**Background**

Workshops that make prototype and short-run circuit boards etch them by hand in open trays, with uneven results and fumes in the room. They need a benchtop conveyor spray etcher: a board is laid in at one end, is sprayed with warm ferric chloride, and leaves into a water rinse. About 60 machines a year will be built.

**Goals**

- Take copper-clad boards up to 150 mm wide, 100 to 200 mm long and 0.8 to 2.0 mm thick, and spray the full width of the upper face.
- Time in the spray adjustable from 40 s to 5 min.
- Take one 20 L can of etchant (1.38 kg/L), hold it at 30 to 40 °C, and warm it from 20 to 40 °C within an hour.
- Deliver each board straight into at least 4 L of rinse water.
- Let the operator see the board, the etchant level and the spray pressure, and adjust that pressure.
- Let whatever carries the boards, filters the etchant and sprays it come out from above for cleaning, without cutting a pipe.

**Constraints**

- At most 720 mm wide, 650 mm deep and 950 mm high over everything that projects, except the cord.
- At most 70 kg dry, for two people to carry; at most 110 kg filled, for the bench.
- Earthed 100 V, 15 A outlet; 50 Hz in some regions, 60 Hz in others.
- Extraction of about 1 m³/min through PVC duct of 76 mm outside diameter. Etchant drains into PVC pipe of 22 mm outside diameter, rinse water through a G 3/8 hose tail.
- Opening the spray space stops spray, heat and drive. Heating cannot run uncovered. With covers on, no finger reaches the drive, places that draw in, or live parts.
- The maker is a small builder of process equipment. It cuts, machines, forms and joins plastics and metals, and has suppliers for castings, mouldings, extrusions, sheet metal, printed parts, ceramics, coatings and electronics.

The designer's answer:

**What the etchant and the boards demand**

Ferric chloride attacks steel, stainless steel and aluminium, so the wet side is limited to PVC, PP, polyethylene, titanium, ceramic, carbon and a few rubbers and fluoropolymers. Rigid PVC sheet welds well but must stay below 60 °C. That suits a 40 °C bath, provided the heaters never touch it.

The loads are small. Twenty litres weigh 27.6 kg and press on the sump floor with 271 N. The real load cases are a jammed board, a leak above the electrics and a heater running dry.

A 100 mm board must always rest on two rollers, so the roller pitch is 45 mm. I set the two pairs of squeeze rollers 225 mm apart. Five minutes to 40 s between them means 45 to 338 mm/min.

**Stacking a tank, a pump and a rinse on one bench**

Feed bay, spray chamber and rinse stand in a row, 655 mm long over the walls. The sump lies under the feed bay and chamber, the pump under the rinse, and the electrics under the sump.

A pump beside the cabinet would be easier to reach. Its 148 mm pad would bring the width from 706 to 854 mm, beyond the 720 allowed.

The longest board sets the length of the rinse. Lying flat beside the last roller, it takes 200 + 16 = 216 mm from the roller's axis, and the end wall stands 220 mm away. With 55 mm less, boards from about 170 mm in length would stay leaning on that roller until they are dipped by hand. The longer bay brings the machine to 706 mm, still within the limit, but with about 30% more rinse water to fill and drain.

**The tank is the frame**

A steel frame round a plastic tank would need protection wherever fumes reach it. Welded 10 mm PVC needs no frame. Between the partitions below it, the sump floor spans 189 mm: 0.0022 MPa × 189² / 8, divided by 10² / 6, gives 0.6 MPa. The front is clear PVC 8 mm thick, so board and level can be seen. It spans 319 mm under half that pressure on average, which gives about 1.3 MPa. Welded PVC at 40 °C bears about 3 MPa for years.

**Rollers that lift out**

Two PVC rails carry nine driven rollers in open-topped slots. A chain would have to come off before any roller could. Instead, a line shaft behind the rear rail drives each roller through a pair of mitre gears. With its clip pulled off, a roller slides 4.75 mm forward out of mesh and lifts out.

The roller shafts are titanium, 12 mm thick between the bearings. Wheels and squeeze rollers are all 31.5 mm across, so they run at one surface speed. The upper squeeze rollers rise with the board and press by their own weight; spur gears with long teeth drive them.

The gearmotor can give 3 N m, more than the plastic teeth should see. A slip clutch in the dry housing passes 250 N × 2 faces × 8 mm × 0.12 = 0.48 N m, or about 30 N at a roller's rim.

**Spray without a shaft seal**

A conventional pump seal would sooner or later drip etchant onto its motor. I drive the impeller by magnets through a closed PP can. At 3,420 rpm its 75 mm rim runs at 13.4 m/s, and 1,380 × 13.4² / 2 gives about 1.2 bar.

One header runs along the conveyor with two 90° flat-fan nozzles. Their tips are 88 mm above a 2 mm board, so each fan is 176 mm wide there. A valve trims the spray, a gauge shows its pressure, and a bypass with a 4 mm orifice stirs the bath.

The pressure main stays in the drained pump bay or over the sump. Only the gauge's dead-end branch leaves the tank, above the bath.

**Heat, fumes and interlocks**

Two 300 W heaters lie in PP cradles, since their sheaths reach about 80 °C. A float switch keeps them off unless they are covered, and a separate cut-out opens at 50 °C if the thermostat fails. A reed switch beside the lid drops the coils of heaters, pump and conveyor; the emergency stop does the same.

Air from both open bays passes through hoods and the hollow lid to the exhaust.

**Making sixty a year**

The PVC plates are routed. Inside corners therefore have the cutter's radius or a relief, and grooves 2 mm deep locate the main plates for welding. The sump's sloping wall and the exhaust roof are bent hot.

Wheels (2,520 a year), roller bearings (1,320) and mitre gears (1,200) justify moulds, and so carry 1° of draft. Collars, spur gears and most pump parts are turned or milled from bar, tube and plate. The clutch plates and the chassis are laser-cut.

Motors, magnets, valves, unions, elbows, nozzles, gauge, heaters, sensors and switchgear are bought.

**From open tank to closed machine**

1. Weld the base, rear and left walls, partitions, sump and inlet wall while the front is open. Lay the gauge line and riser, then set the outlet wall and the rinse floor.
2. Weld on the clear front and spark-test the seams. Add the feed floor, strainer, rails and right wall, then the rear housings.
3. Fit heaters, sensors and drains. Slide the pump in from the front.
4. Drop in the rollers, thread the line shaft from the right, and fit clutch and gearmotor from behind.
5. Fit splash covers, header and gauge, then the electrics on their prewired chassis, and last the door, panels, hoods and lid.

**Check against the brief**

- **Boards:** met to 1.6 mm thick. At 2.0 mm the squeeze rollers' gears keep a contact ratio of only 1.03, and a laminate 0.1 mm over size brings it below 1. Longer teeth or another drive for the upper rollers must be worked out; smooth running is to be tested.
- **Spray width:** met by geometry, 176 mm for 150. Between the rails alone, a board could run 23 mm off the middle, and 10 mm along one edge would stay dry. The inlet slot is therefore only 156 mm wide, so that the fans reach at least 10 mm past either edge. Evenness is to be tested, and how a board laid in askew runs against the slot's ends.
- **Time in spray:** the short end is met, 34 s at 4.0 rpm. Five minutes needs a steady 0.45 rpm; to be tested.
- **Etchant:** met, with little room. 20 L alone stand 164 mm deep, and the heaters, strainer and fittings in the bath raise that by about 5 mm. The feed floor's lowest edge lies at 175 mm. The level mark on the front is set at 169 mm; at 155 mm it would leave 1.7 L in the can.
- **Heating:** 27.6 kg × about 2.8 kJ/kg K × 20 K / 0.6 kW = 43 min before losses; to be tested. Holding 30 to 40 °C isn't shown: what spray and exhaust air carry off has to be set against the 600 W. The layer under the heaters stays cold while the pump is off.
- **Rinse:** volume met, (487 − 420) × 239 × 382 mm = 6.1 L up to the overflow. The room for delivery is met: leaning from the exit roller to the floor, 99 mm lower, a 200 mm board reaches √(200² − 99²) = 174 mm, and it then lies flat in 216 of the 220 mm. That the longest boards slide down by themselves is to be tested.
- **Visibility and pressure control:** board, level and gauge can be seen, so visibility is met. Adjustment is to be tested: the spray valve lies at the back of the pump bay, about 145 mm from the window in the right panel. The window is 210 mm wide for its sake; at half that width, the valve would be about 200 mm away, and the panel might have to come off.
- **Cleaning:** met: rollers unclip, the header parts at its union, and the strainer slides off its stub. The strainer comes out only after two middle rollers.
- **Size:** met, 706 × 576 × 848 mm of 720 × 650 × 950.
- **Mass:** met, 60.5 kg dry of 70, and 60.5 + 27.6 + 6 = 94 kg filled of 110.
- **Supply:** current met, 6 + 2.8 + 0.7 = 9.5 A of 15. One build does not serve both frequencies equally: the 60 Hz impeller gives about 0.8 bar on 50 Hz, so a larger one is cut for those regions. That one must not run on 60 Hz.
- **Duct and drains:** connections met. How the air divides between bays and chamber is to be tested. The suction that 1 m³/min needs through the lid's holes and the roof's slits is still to be calculated.
- **Interlocks:** met by the circuit: the lid switch lies in the feed of all three coils, and the float cuts the heaters off with at least 60 mm of etchant above them.
- **Finger safety:** missed at the outlet and in the feed bay. Gears and wiring are covered. The inlet slot is 8 mm high. The outlet opening is 28 mm high, though the rollers feed outward there. A 12 mm test finger fits through, and the lower roller could draw it down against the wall. The tail of a tipping board needs that height, so a light flap that swings only outward has to close all but 8 mm; its hinge and weight are to be worked out. Both openings are to be tried with a test finger, the flap also with thin boards. In the feed bay, the second roller turns down toward the inlet wall, 2.75 mm away, and could draw a finger in. A strip on the wall has to fill that wedge, and come off before the roller is lifted out; its shape is open.
- **Volume:** the processes above suit 60 a year; the hours of welding and assembly are yet to be added up.

The electrics under the bath remain the main trade-off. They rely on tested seams and on a bay that is closed toward the tank and the pipes. A failed seam would drip onto live parts, so a tray under the sump floor has to lead leaks out of the bay. Its headroom is to be worked out.

**Not yet in the model below**

- Release waits for the drip tray, the outlet's guard flap, the strip at the feed roller and the upper rollers' new teeth or drive.

design.py (build123d, millimetres) builds the pieces and their assembly, and ends with product, the parts list, where each made piece names the folder of its shop programs. Its other words: bodies: what moves as one, the first standing still; joins: how the copies of a body hold; joints: a tree, each at 0 in the pose drawn; flexible: thin and springy; stops: copies that meet at the end of a range; couples: gears, screws, belts and cables; followers: pushed along until they touch; order: each copy with the way it comes from, and how far; show: about six seconds of the product at work; carries: the load of its use; yearly: how many are made in a year; spec: the ratings, loads, sizes and flows of such a product; turn: leaves its place by turning; aside: pushed off its place meanwhile; drives: what moves each axis; tools: tool points with their payload; harnesses: wires and cables with their ends, holds and runs, cut to length. Part 1 of 7:

FILE: design.py
"""Benchtop conveyor spray etcher for circuit boards up to 150 x 200: feed bay, spray chamber, rinse tank."""
import math

from build123d import *


RIGHT, LEFT, BACK, FRONT, UP, DOWN = (1, 0, 0), (-1, 0, 0), (0, 1, 0), (0, -1, 0), (0, 0, 1), (0, 0, -1)
CUT = Mode.SUBTRACT

# Stock and holes
WALL, PANE, THIN = 10, 8, 5  # rigid PVC sheet
CORNER, THIN_CORNER = 3, 2  # routed inside corners
HOUSED, FIT = 2, 0.1  # depth and side play of the routed housings that locate a plate for welding
GAP = 1  # round doors, panels and the lid
PLAY = 0.5  # end play of shafts, side play of loose covers
PRESS = 0.05  # interference of plastic hubs and bushes, a side
CLEARANCE = {3: 3.4, 4: 4.5, 5: 5.5, 6: 6.6, 8: 8.5}
WASHER, LOCK_WASHER = {3: (7, 3.2, 0.5), 5: (10, 5.3, 1), 6: (12, 6.4, 1.6)}, (9.2, 5.1, 1.2)  # outside, bore, thickness
SINK_D = 6.72  # countersunk M3 head
G18, G38 = (9.73, 0.907), (16.66, 1.337)  # ISO 228 pipe threads 1/8 and 3/8: diameter, pitch
G38_CORE, G38_DEPTH = 15.3, 18
SMALL_GLAND, LARGE_GLAND, PROBE_THREAD, CUT_OUT_THREAD, FLOAT_THREAD = (12, 1.5), (16, 1.5), (8, 1.25), (12, 1.5), (30, 1.5)  # metric threads
CEMENT = 0.1  # play of a round seat that is cemented or bonded
EDGE, LEAD = 0.5, 1  # chamfers: broken edges, lead-ins
SLIT, SLIT_PITCH = 6, 14  # vents, and gaps that no finger passes
DRAFT = 1  # degrees, on moulded PP
GASKET_T, GASKET_SET = 1.5, 1.2  # EPDM washers, free and tightened

# Cabinet; the origin is its front left corner on the bench
WIDTH, DEPTH, BAY_TOP, CHAMBER_TOP = 655, 400, 580, 720
REAR_Y, RIGHT_X = DEPTH - WALL, WIDTH - WALL
INSIDE, HOUSED_Y0, HOUSED_Y = REAR_Y - PANE, PANE - HOUSED, REAR_Y + HOUSED
CHAMBER_X0, CHAMBER_L = 128, 278
CHAMBER_X1, MID_X = CHAMBER_X0 + CHAMBER_L, CHAMBER_X0 + CHAMBER_L / 2
SPRAY_X0, SPRAY_X1, SPRAY_L = CHAMBER_X0 + WALL, CHAMBER_X1 - WALL, CHAMBER_L - 2 * WALL
INLET_WALL_Z, OUTLET_WALL_Z = 388, 378
BASE_Z, SUMP_Z, RINSE_Z = 50, 228, 420  # tops of the floors
RIB_X, RIB_H = (197, 393), BASE_Z - WALL + HOUSED
ARCH_X, ARCH_W, ARCH_H, ARCH_R = (100, 500), 116, 30, 10  # hand holds
SPILL_AT, SPILL_NOTCH = (345, 345), 40  # a leak in the pump bay leaves by a hose between the ribs, clear of the hand holds
SUMP_X, SUMP_WALL_Z, SUMP_KNEE_Z, SUMP_SLOPE = 329, 190, 382, 20
FLOOR_X = {BASE_Z: (WALL - HOUSED, RIGHT_X + HOUSED), SUMP_Z: (WALL - HOUSED, SUMP_X), RINSE_Z: (CHAMBER_X1 - HOUSED, RIGHT_X + HOUSED)}
FEED_FLOOR_Z, FEED_SLOPE = 413, 5
FEED_FLOOR_L = (CHAMBER_X0 - WALL) / math.cos(math.radians(FEED_SLOPE)) - PANE * math.tan(math.radians(FEED_SLOPE))
HATCH_X, HATCH_Y, HATCH_W, HATCH_L, HATCH_LIP, HATCH_FLANGE = 56, 124, 60, 136, 8, 3
SCUPPER = (180, 256, 408, 418)  # lets the feed bay drain into the sump
PATH_Y, MOUTH_W, MOUTH_Z = 164, 200, 510  # middle of the board path, notches in the end walls
PASS_W, PASS_Z, NIP_GUARD_Z = 196, (515, 543), 523  # board openings in the chamber walls, from rail to rail
GATE_W = 156  # the inlet's slot, narrowed so that no board runs past the spray
WEIR_Z, SPUR_SLOT_Y, MITRE_SLOT_Y, MITRE_SLOT_TOP = 484, (17, 44), (278, 340), 523
WEIR_T, WEIR_LAP, WEIR_HOLE = 2, 5, 10.5  # the plate that shuts the line shaft's slot toward the rinse
OVERFLOW_X, OVERFLOW_Y, OVERFLOW_Z = 555, 445, 495  # 6 L of rinse stand at 485.5; it runs off at 487, 11 below the line shaft's hole
GEAR_WAY, GEAR_WAY_DEPTH = (26, 44, 555, 605), 2.5  # the spur gears rise in it when the rollers are lifted out
NIP_WAY = (69, 259, 490, 560)  # as deep; keeps the walls clear of the squeeze rollers
LEDGE, LEDGE_Z = 20, 712

# Service panels, pump cover, door
PANEL_Y, PANEL_Z0, LEFT_PANEL_Z1, RIGHT_PANEL_Z1, PANEL_R = (50, 340), 60, 190, 360, 4
LEFT_WINDOW, RIGHT_WINDOW, DRAIN_NOTCH = (181, 281, 83, 168), (90, 300, 230, 325), (38, 48)
SCREW_IN = 12  # corner screws, from the edges
TAB, TAB_HOLE, TAB_CHAMFER = 50, 31, 10
HOOK_W, HOOK_H, HOOK_Z, LEFT_HOOK_Y, RIGHT_HOOK_Y, COVER_HOOK_X = 40, 26, 52, (110, 228), (80, 270), (381, 493)
GRIP_L, GRIP_H, GRIP_CHAMFER = 100, 25, 10
PANEL_GRIP_Z, COVER_GRIP_Z, DOOR_GRIP_X = 184, 345, 307
COVER, DOOR, DOOR_R = (365, 549, 60, 360), (52, 316, 60, 210), 10
VENT_Z, VENT_EYE, VENT_RINGS, VENTS = 128, 32, ((50, 21, 0), (30, 11, 15)), 12  # rings: radius, hole, first angle
HINGE_X, HINGE_Z, HINGE_L, HINGE_W, HINGE_T, KNUCKLE, HINGE_PIN = 51.5, (99, 170), 50, 35, 1.2, 4.6, 2.4
HINGE_HOLE_X, HINGE_HOLE_Z = 11.5, 17.5
FASCIA, FASCIA_T, FASCIA_R = (83, 291, 70, 198), 0.5, 4
MARK_X, MARK_Z, MARK, ARROW = 324, 397, (45, 10), (2, 8, 15)  # the sump's filling level; the arrow's tip, barbs and tail
CONTROL_Z, ROCKER_X, ROCKER_CUT, ROCKER_RIM, ROCKER_LAND = 134, 115, (22.2, 30.2), (27, 39, 2.2), 2
BUTTON_X, BUTTON_HOLE, BUTTON_D, BEZEL_D, BEZEL_H, BUTTON_TRAVEL = (176, 216, 256), 22.3, 22.5, 29.5, 11, 4
LAMPS, LAMP_HOLE = [(ROCKER_X, 165)] + [(196 + 20 * k, 180) for k in range(4)], 8.2
CONTACT_H, CONTACT_DEPTH, CONTACT_PITCH, CONTACT_ENTRY, ROCKER_TABS, ROCKER_DEPTH = 36, 50, 10, 43, (11, 12), 22  # behind the door
LATCH_D, LATCH_W, LATCH_AT = 21, 1, -16  # a contact block latches in a groove of its barrel, against the pull of its wires
ROCKER_TAB, LAMP_TAB, LAMP_TABS, LAMP_DEPTH = (6.3, 0.8, 9), (2.8, 0.5, 5), 4, 18  # IEC 61210 tabs
CATCH_Z, CATCH_L, CATCH_W, CATCH_H, CATCH_HOLES, STRIKE_HOLES, STRIKE_T = 148, 46, 14, 13, 35, 31, 1.2
CATCH_Y, CATCH_SLOT = THIN + STRIKE_T, 7.4
STRIKE_THREAD, STRIKE_HOLE = 8, 10  # the strike's screws also hold the door's grip
SADDLE, SADDLE_SCREW = (314, 360, BASE_Z, 156), (353, 146)

# Lid, fume hoods, exhaust
PLENUM_Y, PLENUM_TOP, SHOULDER = 295, 800, 26
LID_X0, LID_Y0, LID_TOP = SPRAY_X0 + PLAY, PANE + GAP, 758
LID_W, LID_D, LID_H = SPRAY_L - 2 * PLAY, PLENUM_Y - PANE - 2 * GAP, LID_TOP - THIN - LEDGE_Z
LID_LEAD, LID_RAMP = 3, 30  # height of the lead-ins round the lid's lower edge, and their angle where the balls run up
AIR_Y, AIR_Z, AIR_D, AIR_PITCH, AIR_HOLES = 169, 737, 14, 32, 6
ROOF_VENTS = (SPRAY_L / 2, 68, 160, 2)  # middle, length and number of the slits
SKIRT_W, SKIRT_Y, SKIRT_D, SKIRT_H = 206, 30, 250, 35
HANDLE_PITCH, HANDLE_L, HANDLE_W, HANDLE_H, HANDLE_BAR, KEY_HOLE = 125, 150, 16, 47, 14, 11
HOOD_W, HOOD_Y, COVER_TOP = 44, 57, 578
HOOD_D, HOOD_H = PLENUM_Y - HOOD_Y, LID_TOP - THIN - COVER_TOP
KEEPER_L, PLUNGER_Y, PLUNGER_Z = 64, 22, 738
DETENT_BALL, DETENT_STROKE, DETENT_SEAT = 3.5, 1, 2.5  # a sprung ball drops into each side of the lid
PLUNGER_L, DETENT_AT = WALL, DETENT_BALL / 2 - WALL - DETENT_STROKE  # the plunger's body ends flush with its keeper
CLEAT_W, CLEAT_H, CLEAT_Z = 18, 24, 741
PLENUM_SCREW_PITCH, PLENUM_SCREW_Z = 100, PLENUM_TOP - THIN - CLEAT_H / 2
EXHAUST_Y, EXHAUST_D, EXHAUST_HOLE, EXHAUST_BORE, EXHAUST_Z = (PLENUM_Y + DEPTH) / 2, 83, 79, 71, (PLENUM_TOP - THIN, 848)
DUCT_SOCKET, DUCT_SOCKET_L = 76.3, 35  # for JIS K 6741 pipe 65, 76 outside
REED_Y, REED, REED_HOLES, REED_OFFSET = 90, (32, 14, 8), 22, 2  # the lid switch lies on the outlet wall, just behind the keeper
LID_LEAD_X, LID_LEAD_Z, LEAD_NOTCH = SPRAY_X1 + THIN / 2, CHAMBER_TOP + THIN / 2, 14  # its lead runs back along the wall's top
LEAD_TUBE, LEAD_TUBE_X, LEAD_TUBE_Y = (8, 5), SPRAY_X1 + WALL / 2, (120, 270)  # keeps that lead from under the lid
LEAD_TUBE_Z, DECK_GLAND_Y = CHAMBER_TOP + LEAD_TUBE[0] / 2, DEPTH + LEDGE

# Conveyor
PITCH, ROLLER_Z, ROLLER_D, SHAFT_D = 45, 503, 31.5, 10
STATION = [MID_X + (k - 4.5) * PITCH for k in range(10)]  # nine rollers and the motor
FEED_X, NIP_X, CARRY_X, DRIVE_X = STATION[:2], (STATION[2], STATION[7]), STATION[3:7] + STATION[8:9], STATION[9]
TOP_ROLLER_Z, BOARD_Z = ROLLER_Z + ROLLER_D, ROLLER_Z + ROLLER_D / 2
RAIL_Y, RAIL_Z, RAIL_TOP, RAIL_X0, RAIL_X1, SLOT_W = (PATH_Y - (PASS_W + WALL) / 2, PATH_Y + (PASS_W + WALL) / 2), 440, 570, 40, 445, 20
BEARING_D, BEARING_L, BEARING_WALL, BEARING_R, RUN = 25, 16.5, 1.5, 0.4, 0.2
NIP_SLOT_W = SLOT_W - RUN + PLAY  # above the board's path, so that a top roller floats though the two rails stand a little askew
COLLAR_L, FLAT, FLAT_L = 10, 0.5, 8
GRUB_L, SHORT_GRUB_L = 8, 6  # M4 set screws in plastics, and in metal
COLLAR_Y = RAIL_Y[0] - (BEARING_L + PLAY) / 2  # rear face of collars and spur gears
SHAFT_Y0, FEED_SHAFT_Y0, SHAFT_Y1 = 27, 39, 295
ROLLER_CLIP_T, ROLLER_CLIP_THROAT, ROLLER_CLIP_FLARE = 5, 9.2, 20  # with its clip pulled off, a roller slides 4.75 forward, out of mesh
WHEELS, WHEEL_PITCH, WHEEL_W, WHEEL_HUB, WHEEL_SEAT, WHEEL_WINDOW = 6, 30, 3, 16.5, 6, 4
ROD_D, ROD_L, ROD_FLAT, JOURNAL = 12, WHEELS * WHEEL_PITCH, 0.8, SHAFT_D - 0.05  # roller shafts between their bearings
WHEEL_HUB_L = WHEEL_PITCH - GAP  # the gate's vestige on its end, 0.5 high at most, stays clear of the next hub
NIP_L, PLUG_L, PLUG_FLANGE = ROD_L, 15, 2
SLEEVE_D, SLEEVE_T = 31, 2.8  # free; stretched on its tube of 26, it is 31.5 across like the wheels
SLEEVE_BORE = SLEEVE_D - 2 * SLEEVE_T
SPUR_M, SPUR_Z, SPUR_W, SPUR_HUB, SPUR_HUB_L = 2, 16, 10, 25, 11.5
SPUR_SHIFT, SPUR_TIP = -0.25, 36.6  # long teeth: the contact ratio is 1.2 with the nip shut or on a 1.6 board, and 1.03 on a 2.0 board
SPUR_L, SPUR_GROOVE = SPUR_HUB_L + SPUR_W, (16, 20.5, 2.5)  # ring in the face: inner and outer diameter, depth
MITRE_M, MITRE_Z, MITRE_D, MITRE_HUB, MITRE_MOUNT, MITRE_HEEL, MITRE_TOE = 1.5, 20, 31, 19, 25, 16.5, 10.5
MITRE_DISH_D, MITRE_DISH, MITRE_FILLET, MITRE_LUG, BACKLASH, GRUB_AT = 16, 5, 1, 8, 0.3, 5
MITRE_Y = RAIL_Y[1] + (BEARING_L + PLAY) / 2 + ROLLER_CLIP_T
LINE_Y, LINE_X, LINE_PHASE = MITRE_Y + MITRE_MOUNT, (23, 510), 1.5 * 360 / MITRE_Z  # line shaft
LINE_BLOCK_X, BLOCK_NOSE, BLOCK_ROOT = (36, STATION[4] + 28, DRIVE_X + 28), 20, 36
BAR_SEAT = 4  # depth of the seat in the left wall for the bar on which the blocks are welded
DECK_Y, DECK_Z, DECK_X1, DECK_SCREW_Y = RAIL_Y[1] + WALL / 2 + PLAY, 521, 515, (322, 370)  # guards over the mitre gears
HEEL_Z, SILL_TOP = RINSE_Z + SLIT, RAIL_Z + WALL  # no finger passes under the rails' heels, the aprons and the sill
DECK_D, APRON_H = REAR_Y - PANE - PLAY - DECK_Y, DECK_Z + THIN - HEEL_Z
DECK_X0 = CHAMBER_X1 + WEIR_T + PLAY
BUSH_D, BUSH_BORE, BUSH_FLANGE_D, BUSH_FLANGE = 14, SHAFT_D + 0.3, 18, 1.5  # pressed in, the bore closes to 10.2
LINE_COLLAR_X = LINE_BLOCK_X[0] - BUSH_FLANGE - PLAY
PINION_Y = LINE_Y + MITRE_MOUNT
DRIVE_BLOCK_Y = PINION_Y + PLAY + BUSH_FLANGE
GEARHEAD, GEARHEAD_W, GEARHEAD_FLANGE, GEARMOTOR_DROP, GEARHEAD_PCD, GEARHEAD_SHAFT = 60, 46, 8, 110, 80, 28  # its motor hangs below it
GEARHEAD_BOSS, SEAL_D, SEAL_L, MOTOR_PAD, PILLAR_L, PILLAR_HEX, PILLAR_THREAD = 24, 18, 5, 70, 70, 8, 10
MOTOR_PAD_Y = DEPTH + WALL
GEARHEAD_Y = MOTOR_PAD_Y + PILLAR_L
CURTAIN_X, CURTAIN_Z, SPLASH_Y = 37, (552, 580), (25, 280)  # from the chamber wall
BAFFLE_Y, BAFFLE_Z, BAFFLE_T, DRIP_Z, DRIP_REBATE = (30, 357), (RAIL_TOP + THIN, 616), 3, (611, 628), (9, 7)
BAFFLE_JOINT = (292, SHAFT_Y1)  # a baffle's loose part ends, and its fixed part begins behind the squeeze roller's gear
SPLASH_TILT = 33  # a splash cover is swung up so far, drawn out from under its drip strip, and slid off its nip; the header may stay in
BOARD, BOARD_X = (100, 150, 1.6), 110
NIP_GAP = (BOARD[2], 0)

# Slip clutch in the dry drive housing; lengths run from the front of its hub.
# 250 N on two linings of mean radius 8 mm and friction 0.12 pass 0.5 N m: five times what the rollers need, half of what the teeth bear.
CLUTCH_Y, CLUTCH_L, CLUTCH_D, CLUTCH_BORE, CLUTCH_PCD, CLUTCH_SCREWS = MOTOR_PAD_Y + BUSH_FLANGE + PLAY, 51, 36, 22, 29, 3
CLUTCH_HUB, CLUTCH_HUB_L, CLUTCH_SEAT, CLUTCH_STEM, CLUTCH_THREAD, CLUTCH_EYE = 21, 14, 10.5, 34, (10, 1), 10.2
LINING_T, CLUTCH_PLATE_T, CLUTCH_NUT, CLUTCH_NUT_T = 1, 2, 16, 5
SPRINGS, SPRING_D, SPRING_T, SPRING_FREE, SPRING_SET = 2, 20, 0.5, 1.15, 0.7  # DIN 2093 C 20
DRUM_AT = CLUTCH_HUB_L + LINING_T + CLUTCH_PLATE_T
SPRINGS_AT = DRUM_AT + LINING_T + CLUTCH_PLATE_T
NUTS_AT = SPRINGS_AT + SPRINGS * SPRING_SET + CLUTCH_PLATE_T  # each spring's outer rim is seated on a washer
DRUM_FLOOR, DRUM_THREAD, DRUM_HOLE = (36, 41), 10, 12
DRIVE_SHAFT_Y = (LINE_Y + MITRE_TOE, CLUTCH_Y + CLUTCH_SEAT - PLAY)  # only its titanium passes the seal

# Pipework in JIS K 6741 sizes 16 and 20, with JIS K 6743 TS fittings: outside, bore, fitting outside, fitting centre to pipe end, socket depth
P16, P20 = (22, 16, 29, 13, 30), (26, 20, 33, 15, 35)
E16, E20 = P16[3], P20[3]
SHORT_SOCKET, UNION_L, UNION_NUT, VALVE_L, VALVE_D, VALVE_END, BALL_D = 22, 60, 49, 76, 46, 30, 27  # unions and valves have the short socket
NIPPLE, VALVE_NIPPLE, LONG_NIPPLE = 2 * SHORT_SOCKET + GAP, SHORT_SOCKET + P16[4] + GAP, 2 * P16[4] + GAP
UNION_STOP, VALVE_STOP, FITTING_PITCH = UNION_L / 2 - SHORT_SOCKET, VALVE_L / 2 - SHORT_SOCKET, LONG_NIPPLE + 2 * E16
VALVE_PITCH = E16 + VALVE_NIPPLE + VALVE_STOP
UNION_COLLAR_L, UNION_FLANGE = 11, (33.5, 10)  # the threaded collar of the body, and the flange that the nut draws onto it
UNION_RING, GAUGE_RING = (21, 2.5), (17, 2)  # O-rings: bore, cord
STRAINER_X, STRAINER_Y, STRAINER_D, STRAINER_BORE, SUCTION_Y = 233, 45, 60, 52, 367
STRAINER_Z, STRAINER_L = 271, SUCTION_Y - E20 - P20[4] - STRAINER_Y
STRAINER_COLLAR_L, MESH_T, STRAINER_HOLE, STRAINER_PITCH, STRAINER_ROWS = 24, 0.4, 10, 12, 19
HEM_W, HEM_T = 4, 1
SLIP, STRAINER_RING, STRAINER_GROOVE, STRAINER_RING_AT = 0.4, (25.5, 3), (31.2, 4), 6  # play of what slides on by hand; the groove's root and width
HEADER_Z, NOZZLE_X = 653, (MID_X - PITCH, MID_X + PITCH)
HEADER_CAP_D, HEADER_CAP_L, HEADER_CAP_AT, CAP_BEAD = 31, 48, 4, (33, 7)  # the cap ends short of the wall
SEAT_FLANGE, SEAT_COLLAR = (42, 6), (37, 12)  # of the header's seat: diameter, length
NOZZLE_SEAT, NOZZLE_BOSS, NOZZLE_HOLE, NOZZLE_FOOT = 18, 16, 14, 8  # seat and foot: from the axis of the header
MAIN_Z, BYPASS_Y, ORIFICE = 353, 167, 4
WALL_PIPE_X, RISER_X, RUN_Z = 376, 195, 466  # the main stays in the drained pump bay and over the sump
LOOP_X = RIGHT_X - 50  # the bend that leads to the spray valve
TRIM_X = LOOP_X - VALVE_PITCH  # the spray valve, within reach of the right panel's window
STAY_W, STAY_Z = 40, 590  # holds the riser to the rear wall
HEAD_D, HEAD_L, HEAD_BORE, HEAD_SOCKET = 40, 44, 12, 10  # the header's inlet; the pipe ends so far past its axis
HEAD_SPIGOT = HEAD_L / 2 + GAP + SHORT_SOCKET
HEADER_X, HEADER_UNION_Y = RISER_X - HEAD_SOCKET, PATH_Y + HEAD_SPIGOT + UNION_STOP  # the union lies under the lid
GAUGE_X, GAUGE_Y, GAUGE_SEAT_Z, GAUGE_Z, GAUGE_D, DIAL_D, GAUGE_FACE, SHELF_Z = 50, 445, 590, 659, 78, 55, 23, 556
GAUGE_LOBES, ISOLATOR_D, ISOLATOR_H = 10, 58, 28
GAUGE_UNION_Z = SHELF_Z + UNION_COLLAR_L  # with this union slack, the dial is turned to the front
GAUGE_SOCKET_L = GAUGE_SEAT_Z - GAUGE_UNION_Z
DIAL_SWEEP, DIAL_BAR, SPRAY_BAR, ARBOR = 270, 2.5, 1.1, 2
DRAIN_Y, DRAIN_Z, DRAIN_UNION_X = 320, 124, -17
DRAIN_VALVE_X = DRAIN_UNION_X + UNION_STOP + NIPPLE + VALVE_STOP
DRAIN_X = DRAIN_VALVE_X + VALVE_PITCH
RINSE_X, RINSE_Y, SPOUT_Y, SPOUT_Z = 508, 152, 26, 252
SPOUT_L, SPOUT_HEAD = WIDTH - RINSE_X - E16, 26
RINSE_VALVE_Z = SPOUT_Z + VALVE_PITCH

# Magnet-drive pump on a frame 63 motor; lengths run from the motor's flange face
PUMP_X, PUMP_Y, PUMP_Z = 457, 170, 125
MOTOR_L, MOTOR_D, COWL_D, COWL_L, AXIS_H, MOTOR_SHAFT, MOTOR_SHAFT_L = 152, 118, 125, 46, 63, 11, 23
MOTOR_FEET, FEET_AT, FOOT_T, MOTOR_PCD, SPIGOT = (100, 80), 80, 6, 75, 60  # IEC 60072 frame 63: A 100, B 80, C 40
KEY_W, KEY_TOP, KEYWAY_TOP, KEY_AT = 4, 7, 7.3, (4, 20)  # its key 4 x 4 x 16; heights from the axis
FRAME_D, FRAME_L, MOTOR_RIBS, COWL_T, COWL_R, COWL_SCREW_AT, FAN_D, FAN_AT = 108, 122, 24, 1.2, 16, -116, 104, (-146, -126)
TERMINAL_BOX, TERMINAL_BOX_AT, TERMINAL_BOX_ANGLE, TERMINAL_SEAM, TERMINAL_TOP = (68, 82), -70, 50, 72, 105
CAPACITOR_AT, CAPACITOR, MOTOR_GLAND_AT = (41, -60), (21, -104, -44), -26
CAPACITOR_BUSH = (78, 36)  # the capacitor's lead enters the terminal box here: radius and angle
PUMP_PAD, PUMP_PAD_T, PUMP_PAD_Y, PAD_SCREWS, PAD_GROOVE = (148, 116), 12, 110, (132, 80), (14, 5)
PUMP_BASE_L, PUMP_BASE_T, FOOT_RIM = 100, 3, 9
PUMP_BASE_Z, FEET_V = PUMP_Z - AXIS_H - PUMP_BASE_T, PUMP_Y - FEET_AT - PUMP_PAD_Y
PUMP_PAD_Z = PUMP_BASE_Z - PUMP_PAD_T
PUMP_D, PUMP_PCD, PUMP_BOLTS, BRACKET_L, BRACKET_D, BRACKET_BORE, FLANGE_T = 126, 114, 6, 62, 96, 86, 8
CUP_AT, CUP_D, CUP_HUB, CUP_FLOOR, CUP_END, CUP_GRUB = 6, 74, 26, (17, 23), 53, 12
OUTER_MAGNET, INNER_MAGNET, MAGNET_AT, MAGNET_L = (66, 49), (36, 22), 38, 15
CAN_AT, CAN_D, CAN_BORE, CAN_FLOOR, CAN_BOSS, CAN_BOSS_D, CAN_PILOT = 24.5, 47, 42, 29, 36, 15, 2
CASING_AT, CASING_L, INLET_THREAD, INLET_L, PUMP_TAIL = BRACKET_L + FLANGE_T, 28, (36, 2), 18, 30
CASING_PILOT, PILOT_PLAY = 3, 0.05  # the can's spigot centres the casing, and so both ends of the spindle
JOINT_AT = CASING_AT - CASING_PILOT
MAINS_HZ = 60  # the impeller is cut for the buyer's mains; that for 60 Hz also runs on 50, at 0.8 bar
PUMP_RPM, IMPELLER_D, TIP_LAG = {50: (2850, 90, 34), 60: (3420, 75, 28)}[MAINS_HZ]
ROTOR_AT, ROTOR_D, SHROUD_T, VANE_H, VANES, ROTOR_BUSH = 30, 40, 3, 7, 6, 14
ROTOR_SEAM, WELD_VEE = 61, 1.5  # both welds of the rotor's cap lie in vees, 6.5 from the magnet
SHROUD_AT, VOLUTE_D, VOLUTE_L, O_RING = CASING_AT + 1, 96, 16, (99, 2)
OUTLET_OFFSET, OUTLET_H, OUTLET_SOCKET = 38, 70, 18
OUTLET_W, OUTLET_BORE, INLET_BORE, CHANNEL_W, THREAD_RELIEF, INLET_FOOT = 32, 14, 25, 8, (33, 4), 40
IMPELLER_ROOM, SPIDER_T, SPIDER_SEAT, PORT_R, PORT_W, PORTS = SHROUD_T + VANE_H + 2, 10, 6, 9.5, 5, 3
VANE_T, VANE_LINE = 3, ((14, 0), (29, 22), (IMPELLER_D / 2 - 2, TIP_LAG))
SPINDLE_SEAT, SPINDLE_D, SPINDLE_PIN, ROTOR_BORE, PUMP_SOCKET = 8, 7.95, 10, 8.05, 24
THRUST_D, THRUST_T, THRUST_SUNK, BUSH_RELIEF, FLUSH_W, FLUSH_DEPTH = 22, 3, 2, 13.5, 2, 1  # 210 N of thrust (300 for 50 Hz), wet carbon on alumina: PV 2.5 MPa m/s at most
FLUTE_D = 4
FLUTE_AT = (ROTOR_BORE - FLUTE_D) / 2 + FLUSH_DEPTH
THRUST_AT, SPINDLE_END = SHROUD_AT + SHROUD_T + THRUST_T - THRUST_SUNK, CASING_AT + IMPELLER_ROOM + SPIDER_SEAT
SPINDLE_AT, SPINDLE_COLLAR, PUMP_DRAIN_R = CAN_AT + 3, 4, (VOLUTE_D - CHANNEL_W) / 2
OUTLET_X, OUTLET_Y, OUTLET_Z = PUMP_X - OUTLET_OFFSET, PUMP_Y + CASING_AT + CASING_L / 2, PUMP_Z + OUTLET_H - OUTLET_SOCKET
INLET_Y = PUMP_Y + CASING_AT + CASING_L + INLET_L
OUTLET_UNION_Z, RISER_Y = OUTLET_Z + NIPPLE + UNION_STOP, OUTLET_Y + FITTING_PITCH

PIPES = {  # size, from, to
    "Strainer stub": (P20, (STRAINER_X, STRAINER_Y + STRAINER_L - STRAINER_COLLAR_L, STRAINER_Z), (STRAINER_X, SUCTION_Y - E20, STRAINER_Z)),
    "Suction drop": (P20, (STRAINER_X, SUCTION_Y, PUMP_Z + E20), (STRAINER_X, SUCTION_Y, STRAINER_Z - E20)),
    "Suction run": (P20, (STRAINER_X + E20, SUCTION_Y, PUMP_Z), (PUMP_X - E20, SUCTION_Y, PUMP_Z)),
    "Inlet pipe": (P20, (PUMP_X, INLET_Y + PUMP_TAIL - PUMP_SOCKET, PUMP_Z), (PUMP_X, SUCTION_Y - E20, PUMP_Z)),
    "Delivery pipe": (P16, (OUTLET_X, OUTLET_Y, OUTLET_UNION_Z + UNION_STOP), (OUTLET_X, OUTLET_Y, MAIN_Z - E16)),
    "Bypass pipe": (P16, (SUMP_X, BYPASS_Y, MAIN_Z), (OUTLET_X - E16, BYPASS_Y, MAIN_Z)),
    "Cross pipe": (P16, (OUTLET_X + E16, OUTLET_Y, MAIN_Z), (LOOP_X - E16, OUTLET_Y, MAIN_Z)),
    "Trim pipe": (P16, (WALL_PIPE_X + E16, RISER_Y, MAIN_Z), (TRIM_X - VALVE_STOP, RISER_Y, MAIN_Z)),
    "Wall pipe": (P16, (WALL_PIPE_X, RISER_Y, MAIN_Z + E16), (WALL_PIPE_X, RISER_Y, RUN_Z - E16)),
    "Rear run": (P16, (RISER_X + E16, RISER_Y, RUN_Z), (WALL_PIPE_X - E16, RISER_Y, RUN_Z)),
    "Upper riser": (P16, (RISER_X, RISER_Y, RUN_Z + E16), (RISER_X, RISER_Y, HEADER_Z - E16)),
    "Gauge run": (P16, (GAUGE_X + E16, RISER_Y, RUN_Z), (RISER_X - E16, RISER_Y, RUN_Z)),
    "Gauge pipe": (P16, (GAUGE_X, RISER_Y + E16, RUN_Z), (GAUGE_X, GAUGE_Y - E16, RUN_Z)),
    "Gauge riser": (P16, (GAUGE_X, GAUGE_Y, RUN_Z + E16), (GAUGE_X, GAUGE_Y, GAUGE_UNION_Z - UNION_STOP)),
    "Chamber pipe": (P16, (RISER_X, HEADER_UNION_Y + UNION_STOP, HEADER_Z), (RISER_X, RISER_Y - E16, HEADER_Z)),
    "Header": (P20, (HEADER_X, PATH_Y, HEADER_Z), (SPRAY_X1 - WALL, PATH_Y, HEADER_Z)),
    "Sump drain pipe": (P16, (DRAIN_X, DRAIN_Y, DRAIN_Z + E16), (DRAIN_X, DRAIN_Y, SUMP_Z)),
    "Rinse drop": (P16, (RINSE_X, RINSE_Y, RINSE_VALVE_Z + VALVE_STOP), (RINSE_X, RINSE_Y, RINSE_Z)),
    "Rinse run": (P16, (RINSE_X, SPOUT_Y + E16, SPOUT_Z), (RINSE_X, RINSE_Y - E16, SPOUT_Z)),
    "Overflow pipe": (P16, (OVERFLOW_X, REAR_Y, OVERFLOW_Z), (OVERFLOW_X, OVERFLOW_Y - E16, OVERFLOW_Z)),
}

# Heaters and sensors
HOLDER_X, HEATER_PITCH, HEATER_Y, HEATER_Z, HEATER_D, HEATER_L = 65, 48, 84, 271, 21, 210
HEATER_X = (HOLDER_X - HEATER_PITCH / 2, HOLDER_X + HEATER_PITCH / 2)
CRADLE_Y, CRADLE_W, CRADLE_TOP, HOLDER, HOLDER_Y = (90, 235), 94, 287, (98, 163), 85
CRADLE_SCREWS, M3_THREAD, M3_HOLE = 76, 10, 13  # pitch of the screws from below; M3 holes in the edge of a plate
HEATER_GLANDS = [(u, 365) for u in (68, 90)]  # the heaters' leads rise through the feed floor, behind the gauge line
FLOAT_AT, FLOAT_D, FLOAT_H, FLOAT_TRAVEL, FLOAT_STEM = (88, 224), 25, 24, 10, 60  # hangs from the feed floor, and drops well above the heaters
PROBE_D, CUT_OUT_D, FLOAT_STEM_D, SENSOR_NECK = 6, 9, 8, 14
PROBE_AT, CUT_OUT_AT, PROBE_L = (67, 251), (23, FLOAT_AT[1]), 140  # both stems end beside a sheath, level with its axis, in the warmed bath
SILL_SLOT = (80, 437, 54)  # the sensors' leads pass under the rear rail: middle and length
PROBE_HEAD, PROBE_OUTLET = (10, 35), 30  # its angled head sends the lead straight at that slot
COMB, COMB_Y, COMB_Z, COMB_X, COMB_THROAT = (88, CHAMBER_X0, 427, 442), 310, 439, {"limit": 96, "probe": 107, "level": 118}, 0.8  # holds them clear of the gears

# Gauge box, stop column and drive housing on the rear wall
SHELF_W, SHELF_D, GAUGE_BOX_TOP, GAUGE_SCREW_Z = 100, 97, 715, 565
GUSSET_Z, GUSSET_KNEE, GUSSET_TOE = 455, 514, 22
COLUMN_W, COLUMN_Y, COLUMN_TOP, STOP_TOP, STOP_R = 95, 412, 710, 787, 4
COLUMN_BACK, COLUMN_H = COLUMN_Y + COLUMN_W, COLUMN_TOP - PANE - SHELF_Z
STOP_X, STOP_Y, STOP_TRAVEL = SHELF_W + COLUMN_W / 2, COLUMN_Y + COLUMN_W / 2, 4
GUARD_D, GUARD_BORE, GUARD_H, CAP_HOLE = 60, 56, 38, 66
HOUSING_L, HOUSING_D, HOUSING_Y, HOUSING_Z = 420, 150, DEPTH - HOUSED, 145
HOUSING_H, HOUSING_X = SHELF_Z - PANE - HOUSING_Z, (SHELF_W, SHELF_W + HOUSING_L - WALL)
INLET_VENTS, MOTOR_VENTS = (HOUSING_L / 2 - WALL, 110, 160, 3), (DRIVE_X - SHELF_W - LEDGE, ROLLER_Z - GEARHEAD / 2 - HOUSING_Z, 80, 6)
EDGE_THREAD, EDGE_HOLE = 13, 16
HOUSING_SCREWS, COLUMN_SCREWS = (30, HOUSING_H / 2, HOUSING_H - 30), (25, COLUMN_H - 25)

# Electrical bay
BAY_Z = (BASE_Z - HOUSED, SUMP_Z - WALL)
BULKHEAD_Y, BULKHEAD_OPENING, INNER_PANEL, INNER_T = 83, (120, 290, 73, 198), (108, 302, 63, 207), 3
INNER_SCREWS = [(x, z) for x in (114, 296) for z in (96, 186)]
RECESS_X, RECESS_Y, BAY_BACK_Y = 95, 170, 280
FLOOR_VENTS = (77, 131, 70, 4)  # air rises past the board and carries off the bay's 20 W: middle, length, number
AIR_DUCT, AIR_DUCT_AT = (48, 40), (285, 184)  # it leaves by a JIS K 6741 pipe 40 into the drive housing, so that the bay has no opening toward the pipes
FOAM_T, FOAM_SET, FOAM_Z = 3, 2, (PANEL_Z0 - GAP, LEFT_PANEL_Z1 + GAP)  # the strip that seals the recess to the left panel, free and squeezed
SPEED_AT, SPEED_CUT, THERMOSTAT_AT, THERMOSTAT_CUT = (193, 146), (53, 81), (260, 165), 45
SPEED_DEPTH, SPEED_TERMINALS, SPEED_SOCKET, THERMOSTAT_DEPTH, THERMOSTAT_TERMINALS = 90, (12, -8, 8), (-13, 4), 70, (32, 8)
MINI_FIT = (14, 9.8, 9)  # socket for a Molex Mini-Fit Jr. plug of 2 x 3
SPEED_HOLES, BREAKER_AT, BREAKER_H, BREAKER_NOSE, BREAKER_HOLES = 90, (222, 125), 70, (34, 40), 56
BREAKER_DEPTH, BREAKER_ENTRY, BREAKER_POLES = 38, 26, 20
BOOT, BOOT_WALL, BOOT_FLANGE = (40, 44, 16), 1, (54, 72)  # the breaker is worked through a clear boot
CHASSIS_AT, CHASSIS, CHASSIS_T, CHASSIS_HOLES = (214, 186), (146, 180), 4, (130, 164)
CHASSIS_SCREWS = [(CHASSIS_AT[0] + side * CHASSIS_HOLES[0] / 2, CHASSIS_AT[1] - CHASSIS_HOLES[1] / 2) for side in (-1, 1)]
CHASSIS_CLEAT_L, CHASSIS_CLEAT_GAP = 100, 0.3  # the chassis is wired in front of the bay, tucked under this cleat and screwed at its front edge
DIN_Y, DIN_L, DIN_HOLES, DIN_H, DIN_Z = (135, 215), 144, 110, 7.5, BASE_Z + CHASSIS_T
# On a rail: width, height, shoulder, nose, depth, and wire entries at each end
TERMINAL, FUSE_TERMINAL, END_STOP = (6.2, 48, 31.5, 33, 42, 1), (6.2, 48, 31.5, 40, 62, 1), (6, 44, 20, 24, 28, 1)
SUPPLY, SSR, CONTACTOR, OVERLOAD = (17.5, 90, 32, 45, 52, 2), (22.5, 80, 70, 45, 98, 2), (45, 58, 51, 35, 73, 5), (45, 66, 50, 40, 70, 5)
DEVICE_ROW, TERMINAL_ROW = (SUPPLY, CONTACTOR, OVERLOAD, SSR), ("PE1", "PE2", "C1", "C2", "F", "L1", "L2", "N1", "N2", "N3", "N4", "PE3", "PE4")
JUNCTION_ROW = (*range(1, 11), "PE5", 11, 12, 13, "PE6", "N5", "N6", "H1", "H2")  # in the drive housing, where the leads of switches, probe and heaters end
JUNCTION_AT, JUNCTION_PAD, TIE_BAR, TIE_BAR_T, TIE_BAR_L, TIE_BAR_PITCH, TIE_HOLE, TIE_PLACES = (195, 325), 36, 30, 3, 130, 160, 6, 9
DEVICES_W, TERMINALS_X = sum(size[0] for size in DEVICE_ROW), 238
DEVICE_X = {size: CHASSIS_AT[0] + sum(left[0] for left in DEVICE_ROW[:k]) + (size[0] - DEVICES_W) / 2 for k, size in enumerate(DEVICE_ROW)}
ENTRY_H, ENTRY_DEPTH, PRONG, PRONG_L = 7, 6, 2.5, 15  # wire entries, and the prongs of a bridge
RELAY_AT, RELAY, RELAY_FLANGE, RELAY_HOLES, RELAY_TABS, RELAY_TAB_H = ((306, 185), (306, 130)), (21.5, 28, 36), (44, 2), 38, (10, 6), 6
EARTH_AT, EARTH_HEAD_ROOM, EARTH_NUT, LUG_L, LUG_T, LUG_BARREL = (180, 106), (12, 4), (5, 8, 4.7), 16, 0.8, 5
EARTH_NUT_Z = [DIN_Z + k * (LOCK_WASHER[2] + EARTH_NUT[2] + LUG_T) for k in range(3)]  # the lowest nut locks the stud; each lug has a nut of its own
PCB_AT, PCB, PCB_HOLES, STANDOFF = (77, 131), (110, 70, 1.6), (100, 60), 12
# Middle and leads of each socket along the board's rear edge; with 2, 8, 6 and 4 ways, and the door's 16, no plug fits another's socket
SOCKETS, SOCKET_V = ((-36, ("supply",)), (-13.5, ("overload", "heater", "conveyor", "pump")), (18, ("limit", "level", "lid")), (36, ("stop",))), 27
DOOR_SOCKET, PIN_PITCH = (19, -27), 2.5
CABLE_DUCT, CABLE_DUCT_X, CABLE_DUCT_Z = (32, 25), (163, 202), 197  # two JIS K 6741 pipes 25 lead signals and power, dry and apart, to the drive housing
MAINS_LOOM, SIGNAL_LOOM = (6.2, 111), (7.3, 81)  # the door's two sleeved looms: diameter, height
DOOR_CLIP_X, WALL_CLIP_X, DOOR_LOOP, LOOM_NOTCH = 68, 101, 142, (140, 11)  # their clips, the length between these, and their notches in the inner panel
P_CLIP_W, P_CLIP_T, P_CLIP_REACH, CLIP_BLOCK = 10, 1, 10, (14, 20)
CLIP_SCREW_Z = (MAINS_LOOM[1] - P_CLIP_REACH, SIGNAL_LOOM[1] + P_CLIP_REACH)
ROCKER_BOX_AT, ROCKER_BOX, ROCKER_BOX_L, ROCKER_BOX_T, ROCKER_BOX_R = (118, 128), 60, 55, 3, 5  # the box over the rocker's terminals and the slack of its wires
RELIEF_HOLE, RELIEF_Y = 12, THIN + PANE + P_CLIP_T + MAINS_LOOM[0] / 2
RELIEF_AT = (-ROCKER_BOX / 2, MAINS_LOOM[1] - ROCKER_BOX_AT[1], THIN + ROCKER_BOX_L - RELIEF_Y)
CORD_AT, PUMP_LEAD_AT, PLUG_AT = (118, 80), (130, 170), (230, 420, 11)
GLANDS_X, GLANDS_Z, GLAND_GRIP = 120, {"level": 432, "probe": 452, "limit": 472, "heater 2": 492, "heater 1": 512}, 14
LEAD_D = {"level": 4.2, "limit": 4.2, "lid": 4.2, "stop": 4.8, "probe": 5.5, "heater": 6}
LEAD_CLIP_BORE, LEAD_CLIP_L, CLIP_PAD, CLIP_FOOT = 7, 10, 20, 1.5
TIE_MOUNT, TIE_BRIDGE, TIE_SLOT = 15, (9, 5, 4.5), (4, 1.8)
FEED_FLOOR = Location((WALL, 0, FEED_FLOOR_Z), (0, FEED_SLOPE, 0))
FLOAT_TAIL, CUT_OUT_TAIL = ((FEED_FLOOR * Pos(*place, SENSOR_NECK)).position for place in (FLOAT_AT, CUT_OUT_AT))
PROBE_TAIL = (FEED_FLOOR * Pos(PROBE_AT) * Pos(0, PROBE_HEAD[0] / 2, PROBE_OUTLET)).position

# ---------------------------------------------------------------- Features that many pieces share

def span(u0, u1, v0, v1, r=0, grow=0, mode=Mode.ADD):
    """A rectangle between four edges, in the open sketch."""
    w, h = u1 - u0 + 2 * grow, v1 - v0 + 2 * grow
    with Locations(((u0 + u1) / 2, (v0 + v1) / 2)):
        RectangleRounded(w, h, r + grow, mode=mode) if r else Rectangle(w, h, mode=mode)


def holes(d, *places):
    """Round holes in the open sketch."""
    with Locations(*places):
        Circle(d / 2, mode=CUT)


def vents(u, v, length, count):
    """Slots too narrow for a finger, in the open sketch."""
    with Locations(*[(u, w) for w in row(v, SLIT_PITCH, count)]):
        SlotOverall(length, SLIT, mode=CUT)


def disc(d, z0, z1, mode=Mode.ADD):
    """A cylinder on the axis of the open part."""
    with Locations((0, 0, (z0 + z1) / 2)):
        Cylinder(d / 2, abs(z1 - z0), mode=mode)


def block(w, h, z0, z1, mode=Mode.ADD):
    with Locations((0, 0, (z0 + z1) / 2)):
        Box(w, h, abs(z1 - z0), mode=mode)


def rod(d, start, way, length, mode=Mode.ADD):
    """A cylinder or a cross hole from a point along a direction."""
    with Locations(Plane(start, z_dir=way).location):
        disc(d, 0, length, mode)


def m3_edge_hole(start, way):
    rod(3, start, way, M3_THREAD, CUT)
    rod(2.5, start, way, M3_HOLE, CUT)


def profile(*points):
    """Half section (radius, height) of a turned piece."""
    with BuildSketch(Plane.XZ) as section:
        Polygon(*points, align=None)
    return section.sketch


def bevel(size, *rims):
    """Chamfers the round edges (diameter, height) of the open part."""
    chamfer([e for e in edges().filter_by(GeomType.CIRCLE) if any(math.dist((2 * e.radius, e.arc_center.Z), rim) < 0.01 for rim in rims)], size)


def groove(size):
    """Inner diameter, outer diameter and depth of the face groove that squeezes an O-ring by a quarter."""
    return size[0] - 0.2 * size[1], size[0] + 2.6 * size[1], 0.75 * size[1]


def face_groove(inner, outer, depth, z):
    add(ring(outer, inner, depth).moved(Pos(0, 0, z - depth)), mode=CUT)


def o_ring(size):
    with BuildPart() as seal:
        Torus(sum(size) / 2, size[1] / 2)
    return seal.part


def hexagon(across, z):
    with BuildSketch(Plane.XY.offset(z)) as outline:
        RegularPolygon(across / 2, 6, major_radius=False)
    return outline.sketch


def grid(centre, pitch):
    return [(centre[0] + i * pitch[0] / 2, centre[1] + j * pitch[1] / 2) for i in (-1, 1) for j in (-1, 1)]


def polar(r, angle):
    return r * math.cos(math.radians(angle)), r * math.sin(math.radians(angle))


def circle_of(d, count, start=45):
    return [polar(d / 2, start + 360 * k / count) for k in range(count)]


def row(middle, pitch, count):
    return [middle + (k - (count - 1) / 2) * pitch for k in range(count)]


def plate(length, width, thickness, *drilled):
    """A rectangle of sheet from its corner, with holes (diameter, u, v)."""
    with BuildPart() as sheet:
        with BuildSketch():
            span(0, length, 0, width)
            for d, u, v in drilled:
                holes(d, (u, v))
        extrude(amount=thickness)
    return sheet.part


def ring(outside, bore, length):
    with BuildPart() as tube:
        disc(outside, 0, length)
        disc(bore, 0, length, CUT)
    return tube.part


def mortise(u0, u1, v0, v1):
    """The room for a plate's edge, with its corners cleared for the cutter."""
    w, h = u1 - u0 + 2 * FIT, v1 - v0 + 2 * FIT
    du, dv = polar(CORNER - FIT, 30 if w > h else 60)
    with BuildSketch() as room:
        with Locations(((u0 + u1) / 2, (v0 + v1) / 2)):
            Rectangle(w, h)
            with GridLocations(w - 2 * du, h - 2 * dv, 2, 2):
                Circle(CORNER)
    return room.sketch


def dado(u0, u1, v0, v1):
    """The room for a plate's edge; its rounded ends run on past the plate."""
    w, h = u1 - u0 + 2 * FIT, v1 - v0 + 2 * FIT
    r = CORNER if min(w, h) > PANE else THIN_CORNER
    with BuildSketch() as room:
        with Locations(((u0 + u1) / 2, (v0 + v1) / 2)):
            RectangleRounded(w + 2 * r * (w > h), h + 2 * r * (h > w), r)
    return room.sketch


def pocket(middle, length, width):
    """The room for a pad with rounded corners."""
    with BuildSketch() as room:
        with Locations(middle):
            RectangleRounded(length + 2 * FIT, width + 2 * FIT, CORNER)
    return room.sketch


def sunk(z, *rooms):
    """Housings whose floors lie at height z."""
    return [Pos(0, 0, z) * room for room in rooms]


def house(rooms, thickness=WALL):
    """Cuts housings into the open part, each from its floor to the nearer face."""
    for room in rooms:
        extrude(room, thickness, dir=UP if room.center().Z > thickness / 2 else DOWN, mode=CUT)


def corner_screws(u0, u1, top):
    return [(u0 + SCREW_IN, top - SCREW_IN), (u1 - SCREW_IN, top - SCREW_IN)]


def relay_screws():
    return [(x, v) for x, y in RELAY_AT for v in row(y, RELAY_HOLES, 2)]


def hinge_screws(side):
    return [(HINGE_X + side * HINGE_HOLE_X, z + s * HINGE_HOLE_Z) for z in HINGE_Z for s in (-1, 1)]


# ---------------------------------------------------------------- Routed housings that set the plates for welding

def floor_housings(*floors):
    return [dado(HOUSED_Y0, HOUSED_Y, z - WALL, z) for z in floors]


def left_housings():
    with BuildSketch(mode=Mode.PRIVATE) as seat:  # of the bar that lines up the shaft's blocks
        with Locations((LINE_Y, ROLLER_Z)):
            Circle(BUSH_D / 2)
    return sunk(WALL - HOUSED, *floor_housings(BASE_Z, SUMP_Z)) + sunk(WALL - BAR_SEAT, seat.sketch)


def right_housings():
    return sunk(HOUSED, *floor_housings(BASE_Z, RINSE_Z))


def long_wall_housings():
    """Alike in the front pane and the rear wall, so that the tank comes out square."""
    floors = [dado(*FLOOR_X[z], z - WALL, z) for z in FLOOR_X]
    walls = [dado(x, x + WALL, z, CHAMBER_TOP) for x, z in ((CHAMBER_X0, INLET_WALL_Z), (SPRAY_X1, OUTLET_WALL_Z))]
    ribs = [dado(x, x + WALL, 0, RIB_H) for x in RIB_X]
    return [*floors, *walls, *ribs]


def front_housings():
    return sunk(HOUSED, *long_wall_housings(), dado(SPRAY_X0, SPRAY_X1, LEDGE_Z - LEDGE, LEDGE_Z))


def rear_housings():
    blocks = [mortise(x, x + PANE, DECK_Z - BLOCK_ROOT, DECK_Z) for x in LINE_BLOCK_X]
    sides = [dado(x, x + WALL, HOUSING_Z, HOUSING_Z + HOUSING_H) for x in HOUSING_X]
    floor, deck = dado(SHELF_W + WALL, HOUSING_X[1], HOUSING_Z, HOUSING_Z + THIN), dado(SHELF_W, SHELF_W + HOUSING_L, SHELF_Z - PANE, SHELF_Z)
    pad = pocket((DRIVE_X, ROLLER_Z), MOTOR_PAD, MOTOR_PAD)
    return sunk(WALL - HOUSED, *long_wall_housings(), *blocks) + sunk(HOUSED, *sides, floor, deck, pad)


def base_housings():
    bay = [dado(WALL - HOUSED, SUMP_X, BULKHEAD_Y, BULKHEAD_Y + PANE), dado(WALL - HOUSED, RECESS_X, RECESS_Y, RECESS_Y + THIN),
           dado(RECESS_X, RECESS_X + THIN, RECESS_Y, BAY_BACK_Y), dado(RECESS_X, SUMP_X, BAY_BACK_Y, BAY_BACK_Y + THIN),
           dado(SUMP_X - THIN, SUMP_X, BULKHEAD_Y + PANE, BAY_BACK_Y)]
    ribs = [dado(x, x + WALL, HOUSED_Y0, HOUSED_Y) for x in RIB_X]
    pad = sunk(PUMP_PAD_Z + WALL - BASE_Z, pocket((PUMP_X, PUMP_PAD_Y), *PUMP_PAD))
    with BuildSketch(mode=Mode.PRIVATE) as head:  # of the earth stud
        with Locations(EARTH_AT):
            Circle(EARTH_HEAD_ROOM[0] / 2)
    return sunk(WALL - HOUSED, *bay) + pad + sunk(WALL - EARTH_HEAD_ROOM[1], head.sketch) + sunk(HOUSED, *ribs)


def pad_housings():
    """The heads of the motor's bolts slide in along them."""
    grooves = [dado(*row(u, PAD_GROOVE[0], 2), -PUMP_PAD[1] / 2, FEET_V + MOTOR_FEET[1] / 2 + THIN) for u in row(0, MOTOR_FEET[0], 2)]
    return sunk(PUMP_PAD_T - PAD_GROOVE[1], *grooves)


def chamber_housings(face, inward):
    """Seat of the lid's ledges, and the ways of the spur gears and the squeeze rollers."""
    with BuildSketch() as ways:
        span(*GEAR_WAY, CORNER)
        span(*NIP_WAY, CORNER)
    return sunk(face + inward * HOUSED, dado(HOUSED_Y0, HOUSED_Y, LEDGE_Z - LEDGE, LEDGE_Z)) + sunk(face + inward * GEAR_WAY_DEPTH, *ways.faces())


def inlet_housings():
    return chamber_housings(WALL, -1)


def outlet_housings():
    return chamber_housings(0, 1) + sunk(WALL - HOUSED, *floor_housings(RINSE_Z))


def cradle_housings():
    return sunk(WALL - HOUSED, *[dado(0, HOLDER[0], y - HOLDER_Y, y - HOLDER_Y + PANE) for y in CRADLE_Y])


# ---------------------------------------------------------------- Welded cabinet

def end_wall_outline(panel_top):
    span(PANE, DEPTH, 0, BAY_TOP)
    span(PATH_Y - MOUTH_W / 2, PATH_Y + MOUTH_W / 2, MOUTH_Z, BAY_TOP + WALL, CORNER, mode=CUT)
    span(*PANEL_Y, PANEL_Z0, panel_top, PANEL_R, GAP, CUT)


def arch(x, width):
    span(*row(x, width, 2), -ARCH_H, ARCH_H, ARCH_R, mode=CUT)


def long_wall_outline(x0, x1):
    span(x0, x1, 0, BAY_TOP)
    span(CHAMBER_X0, CHAMBER_X1, BAY_TOP, CHAMBER_TOP)
    fillet([v for v in vertices() if x0 + GAP < v.X < x1 - GAP and abs(v.Y - BAY_TOP) < GAP], CORNER)
    for x in ARCH_X:
        arch(x, ARCH_W)


def chamber_wall_outline(bottom):
    span(HOUSED_Y0, HOUSED_Y, bottom, CHAMBER_TOP)
    span(*RAIL_Y, *PASS_Z, mode=CUT)
    span(*SPUR_SLOT_Y, WEIR_Z, RAIL_TOP, CORNER, mode=CUT)
    span(*MITRE_SLOT_Y, WEIR_Z, MITRE_SLOT_TOP, CORNER, mode=CUT)  # the line shaft passes here
    for y in RAIL_Y:
        add(mortise(*row(y, WALL, 2), RAIL_Z, RAIL_TOP), mode=CUT)


def make_left_wall():
    with BuildPart() as wall:
        with BuildSketch():
            end_wall_outline(LEFT_PANEL_Z1)
            holes(CLEARANCE[5], SADDLE_SCREW)
        extrude(amount=WALL)
        house(left_housings())
    return wall.part


def make_right_wall():
    with BuildPart() as wall:
        with BuildSketch():
            end_wall_outline(RIGHT_PANEL_Z1)
            holes(SPOUT_HEAD, (SPOUT_Y, SPOUT_Z))
            holes(BUSH_D, (LINE_Y, ROLLER_Z))  # the line shaft is drawn out here
        extrude(amount=WALL)
        house(right_housings())
    return wall.part


def make_rear_wall():
    with BuildPart() as wall:
        with BuildSketch():
            long_wall_outline(WALL, RIGHT_X)
            arch(SPILL_AT[0], SPILL_NOTCH)
            holes(P16[0], (GAUGE_X, RUN_Z), (OVERFLOW_X, OVERFLOW_Z))
            holes(AIR_DUCT[0], AIR_DUCT_AT)
            holes(SEAL_D, (DRIVE_X, ROLLER_Z))
            holes(SMALL_GLAND[0], *[(GLANDS_X, z) for z in GLANDS_Z.values()])
            holes(LARGE_GLAND[0], CORD_AT)
            holes(CABLE_DUCT[0] + 2 * FIT, *[(x, CABLE_DUCT_Z) for x in CABLE_DUCT_X])
        extrude(amount=WALL)
        house(rear_housings())
    return wall.part


def make_front_pane():
    with BuildPart() as pane:
        with BuildSketch():
            long_wall_outline(0, WIDTH)
            span(*DOOR, DOOR_R, GAP, CUT)
            span(*COVER, DOOR_R, GAP, CUT)
        extrude(amount=PANE)
        house(front_housings(), PANE)
        with Locations(*[(x, z, PANE + HINGE_T) for x, z in hinge_screws(-1)]):
            CounterSinkHole(3 / 2, SINK_D / 2, counter_sink_angle=90)
    return pane.part


def make_base_floor():
    with BuildPart() as floor:
        with BuildSketch():
            span(*FLOOR_X[BASE_Z], HOUSED_Y0, HOUSED_Y)
            vents(*FLOOR_VENTS)
            holes(G38[0], SPILL_AT)  # G 3/8
            holes(4, *CHASSIS_SCREWS)
            holes(3, *grid(PCB_AT, PCB_HOLES), *relay_screws())
            holes(CLEARANCE[4], *[(x, y) for x in row(CHASSIS_AT[0], DIN_HOLES, 2) for y in DIN_Y])  # room for the tips of the rail screws
        extrude(amount=WALL)
        house(base_housings())
    return floor.part


def make_base_rib():
    return plate(HOUSED_Y - HOUSED_Y0, RIB_H, WALL)


def make_sump_floor():
    with BuildPart() as floor:
        with BuildSketch():
            span(*FLOOR_X[SUMP_Z], HOUSED_Y0, HOUSED_Y)
            holes(P20[2], (STRAINER_X, SUCTION_Y))  # the suction elbow is welded in
            holes(P16[0], (DRAIN_X, DRAIN_Y))
        extrude(amount=WALL)
    return floor.part
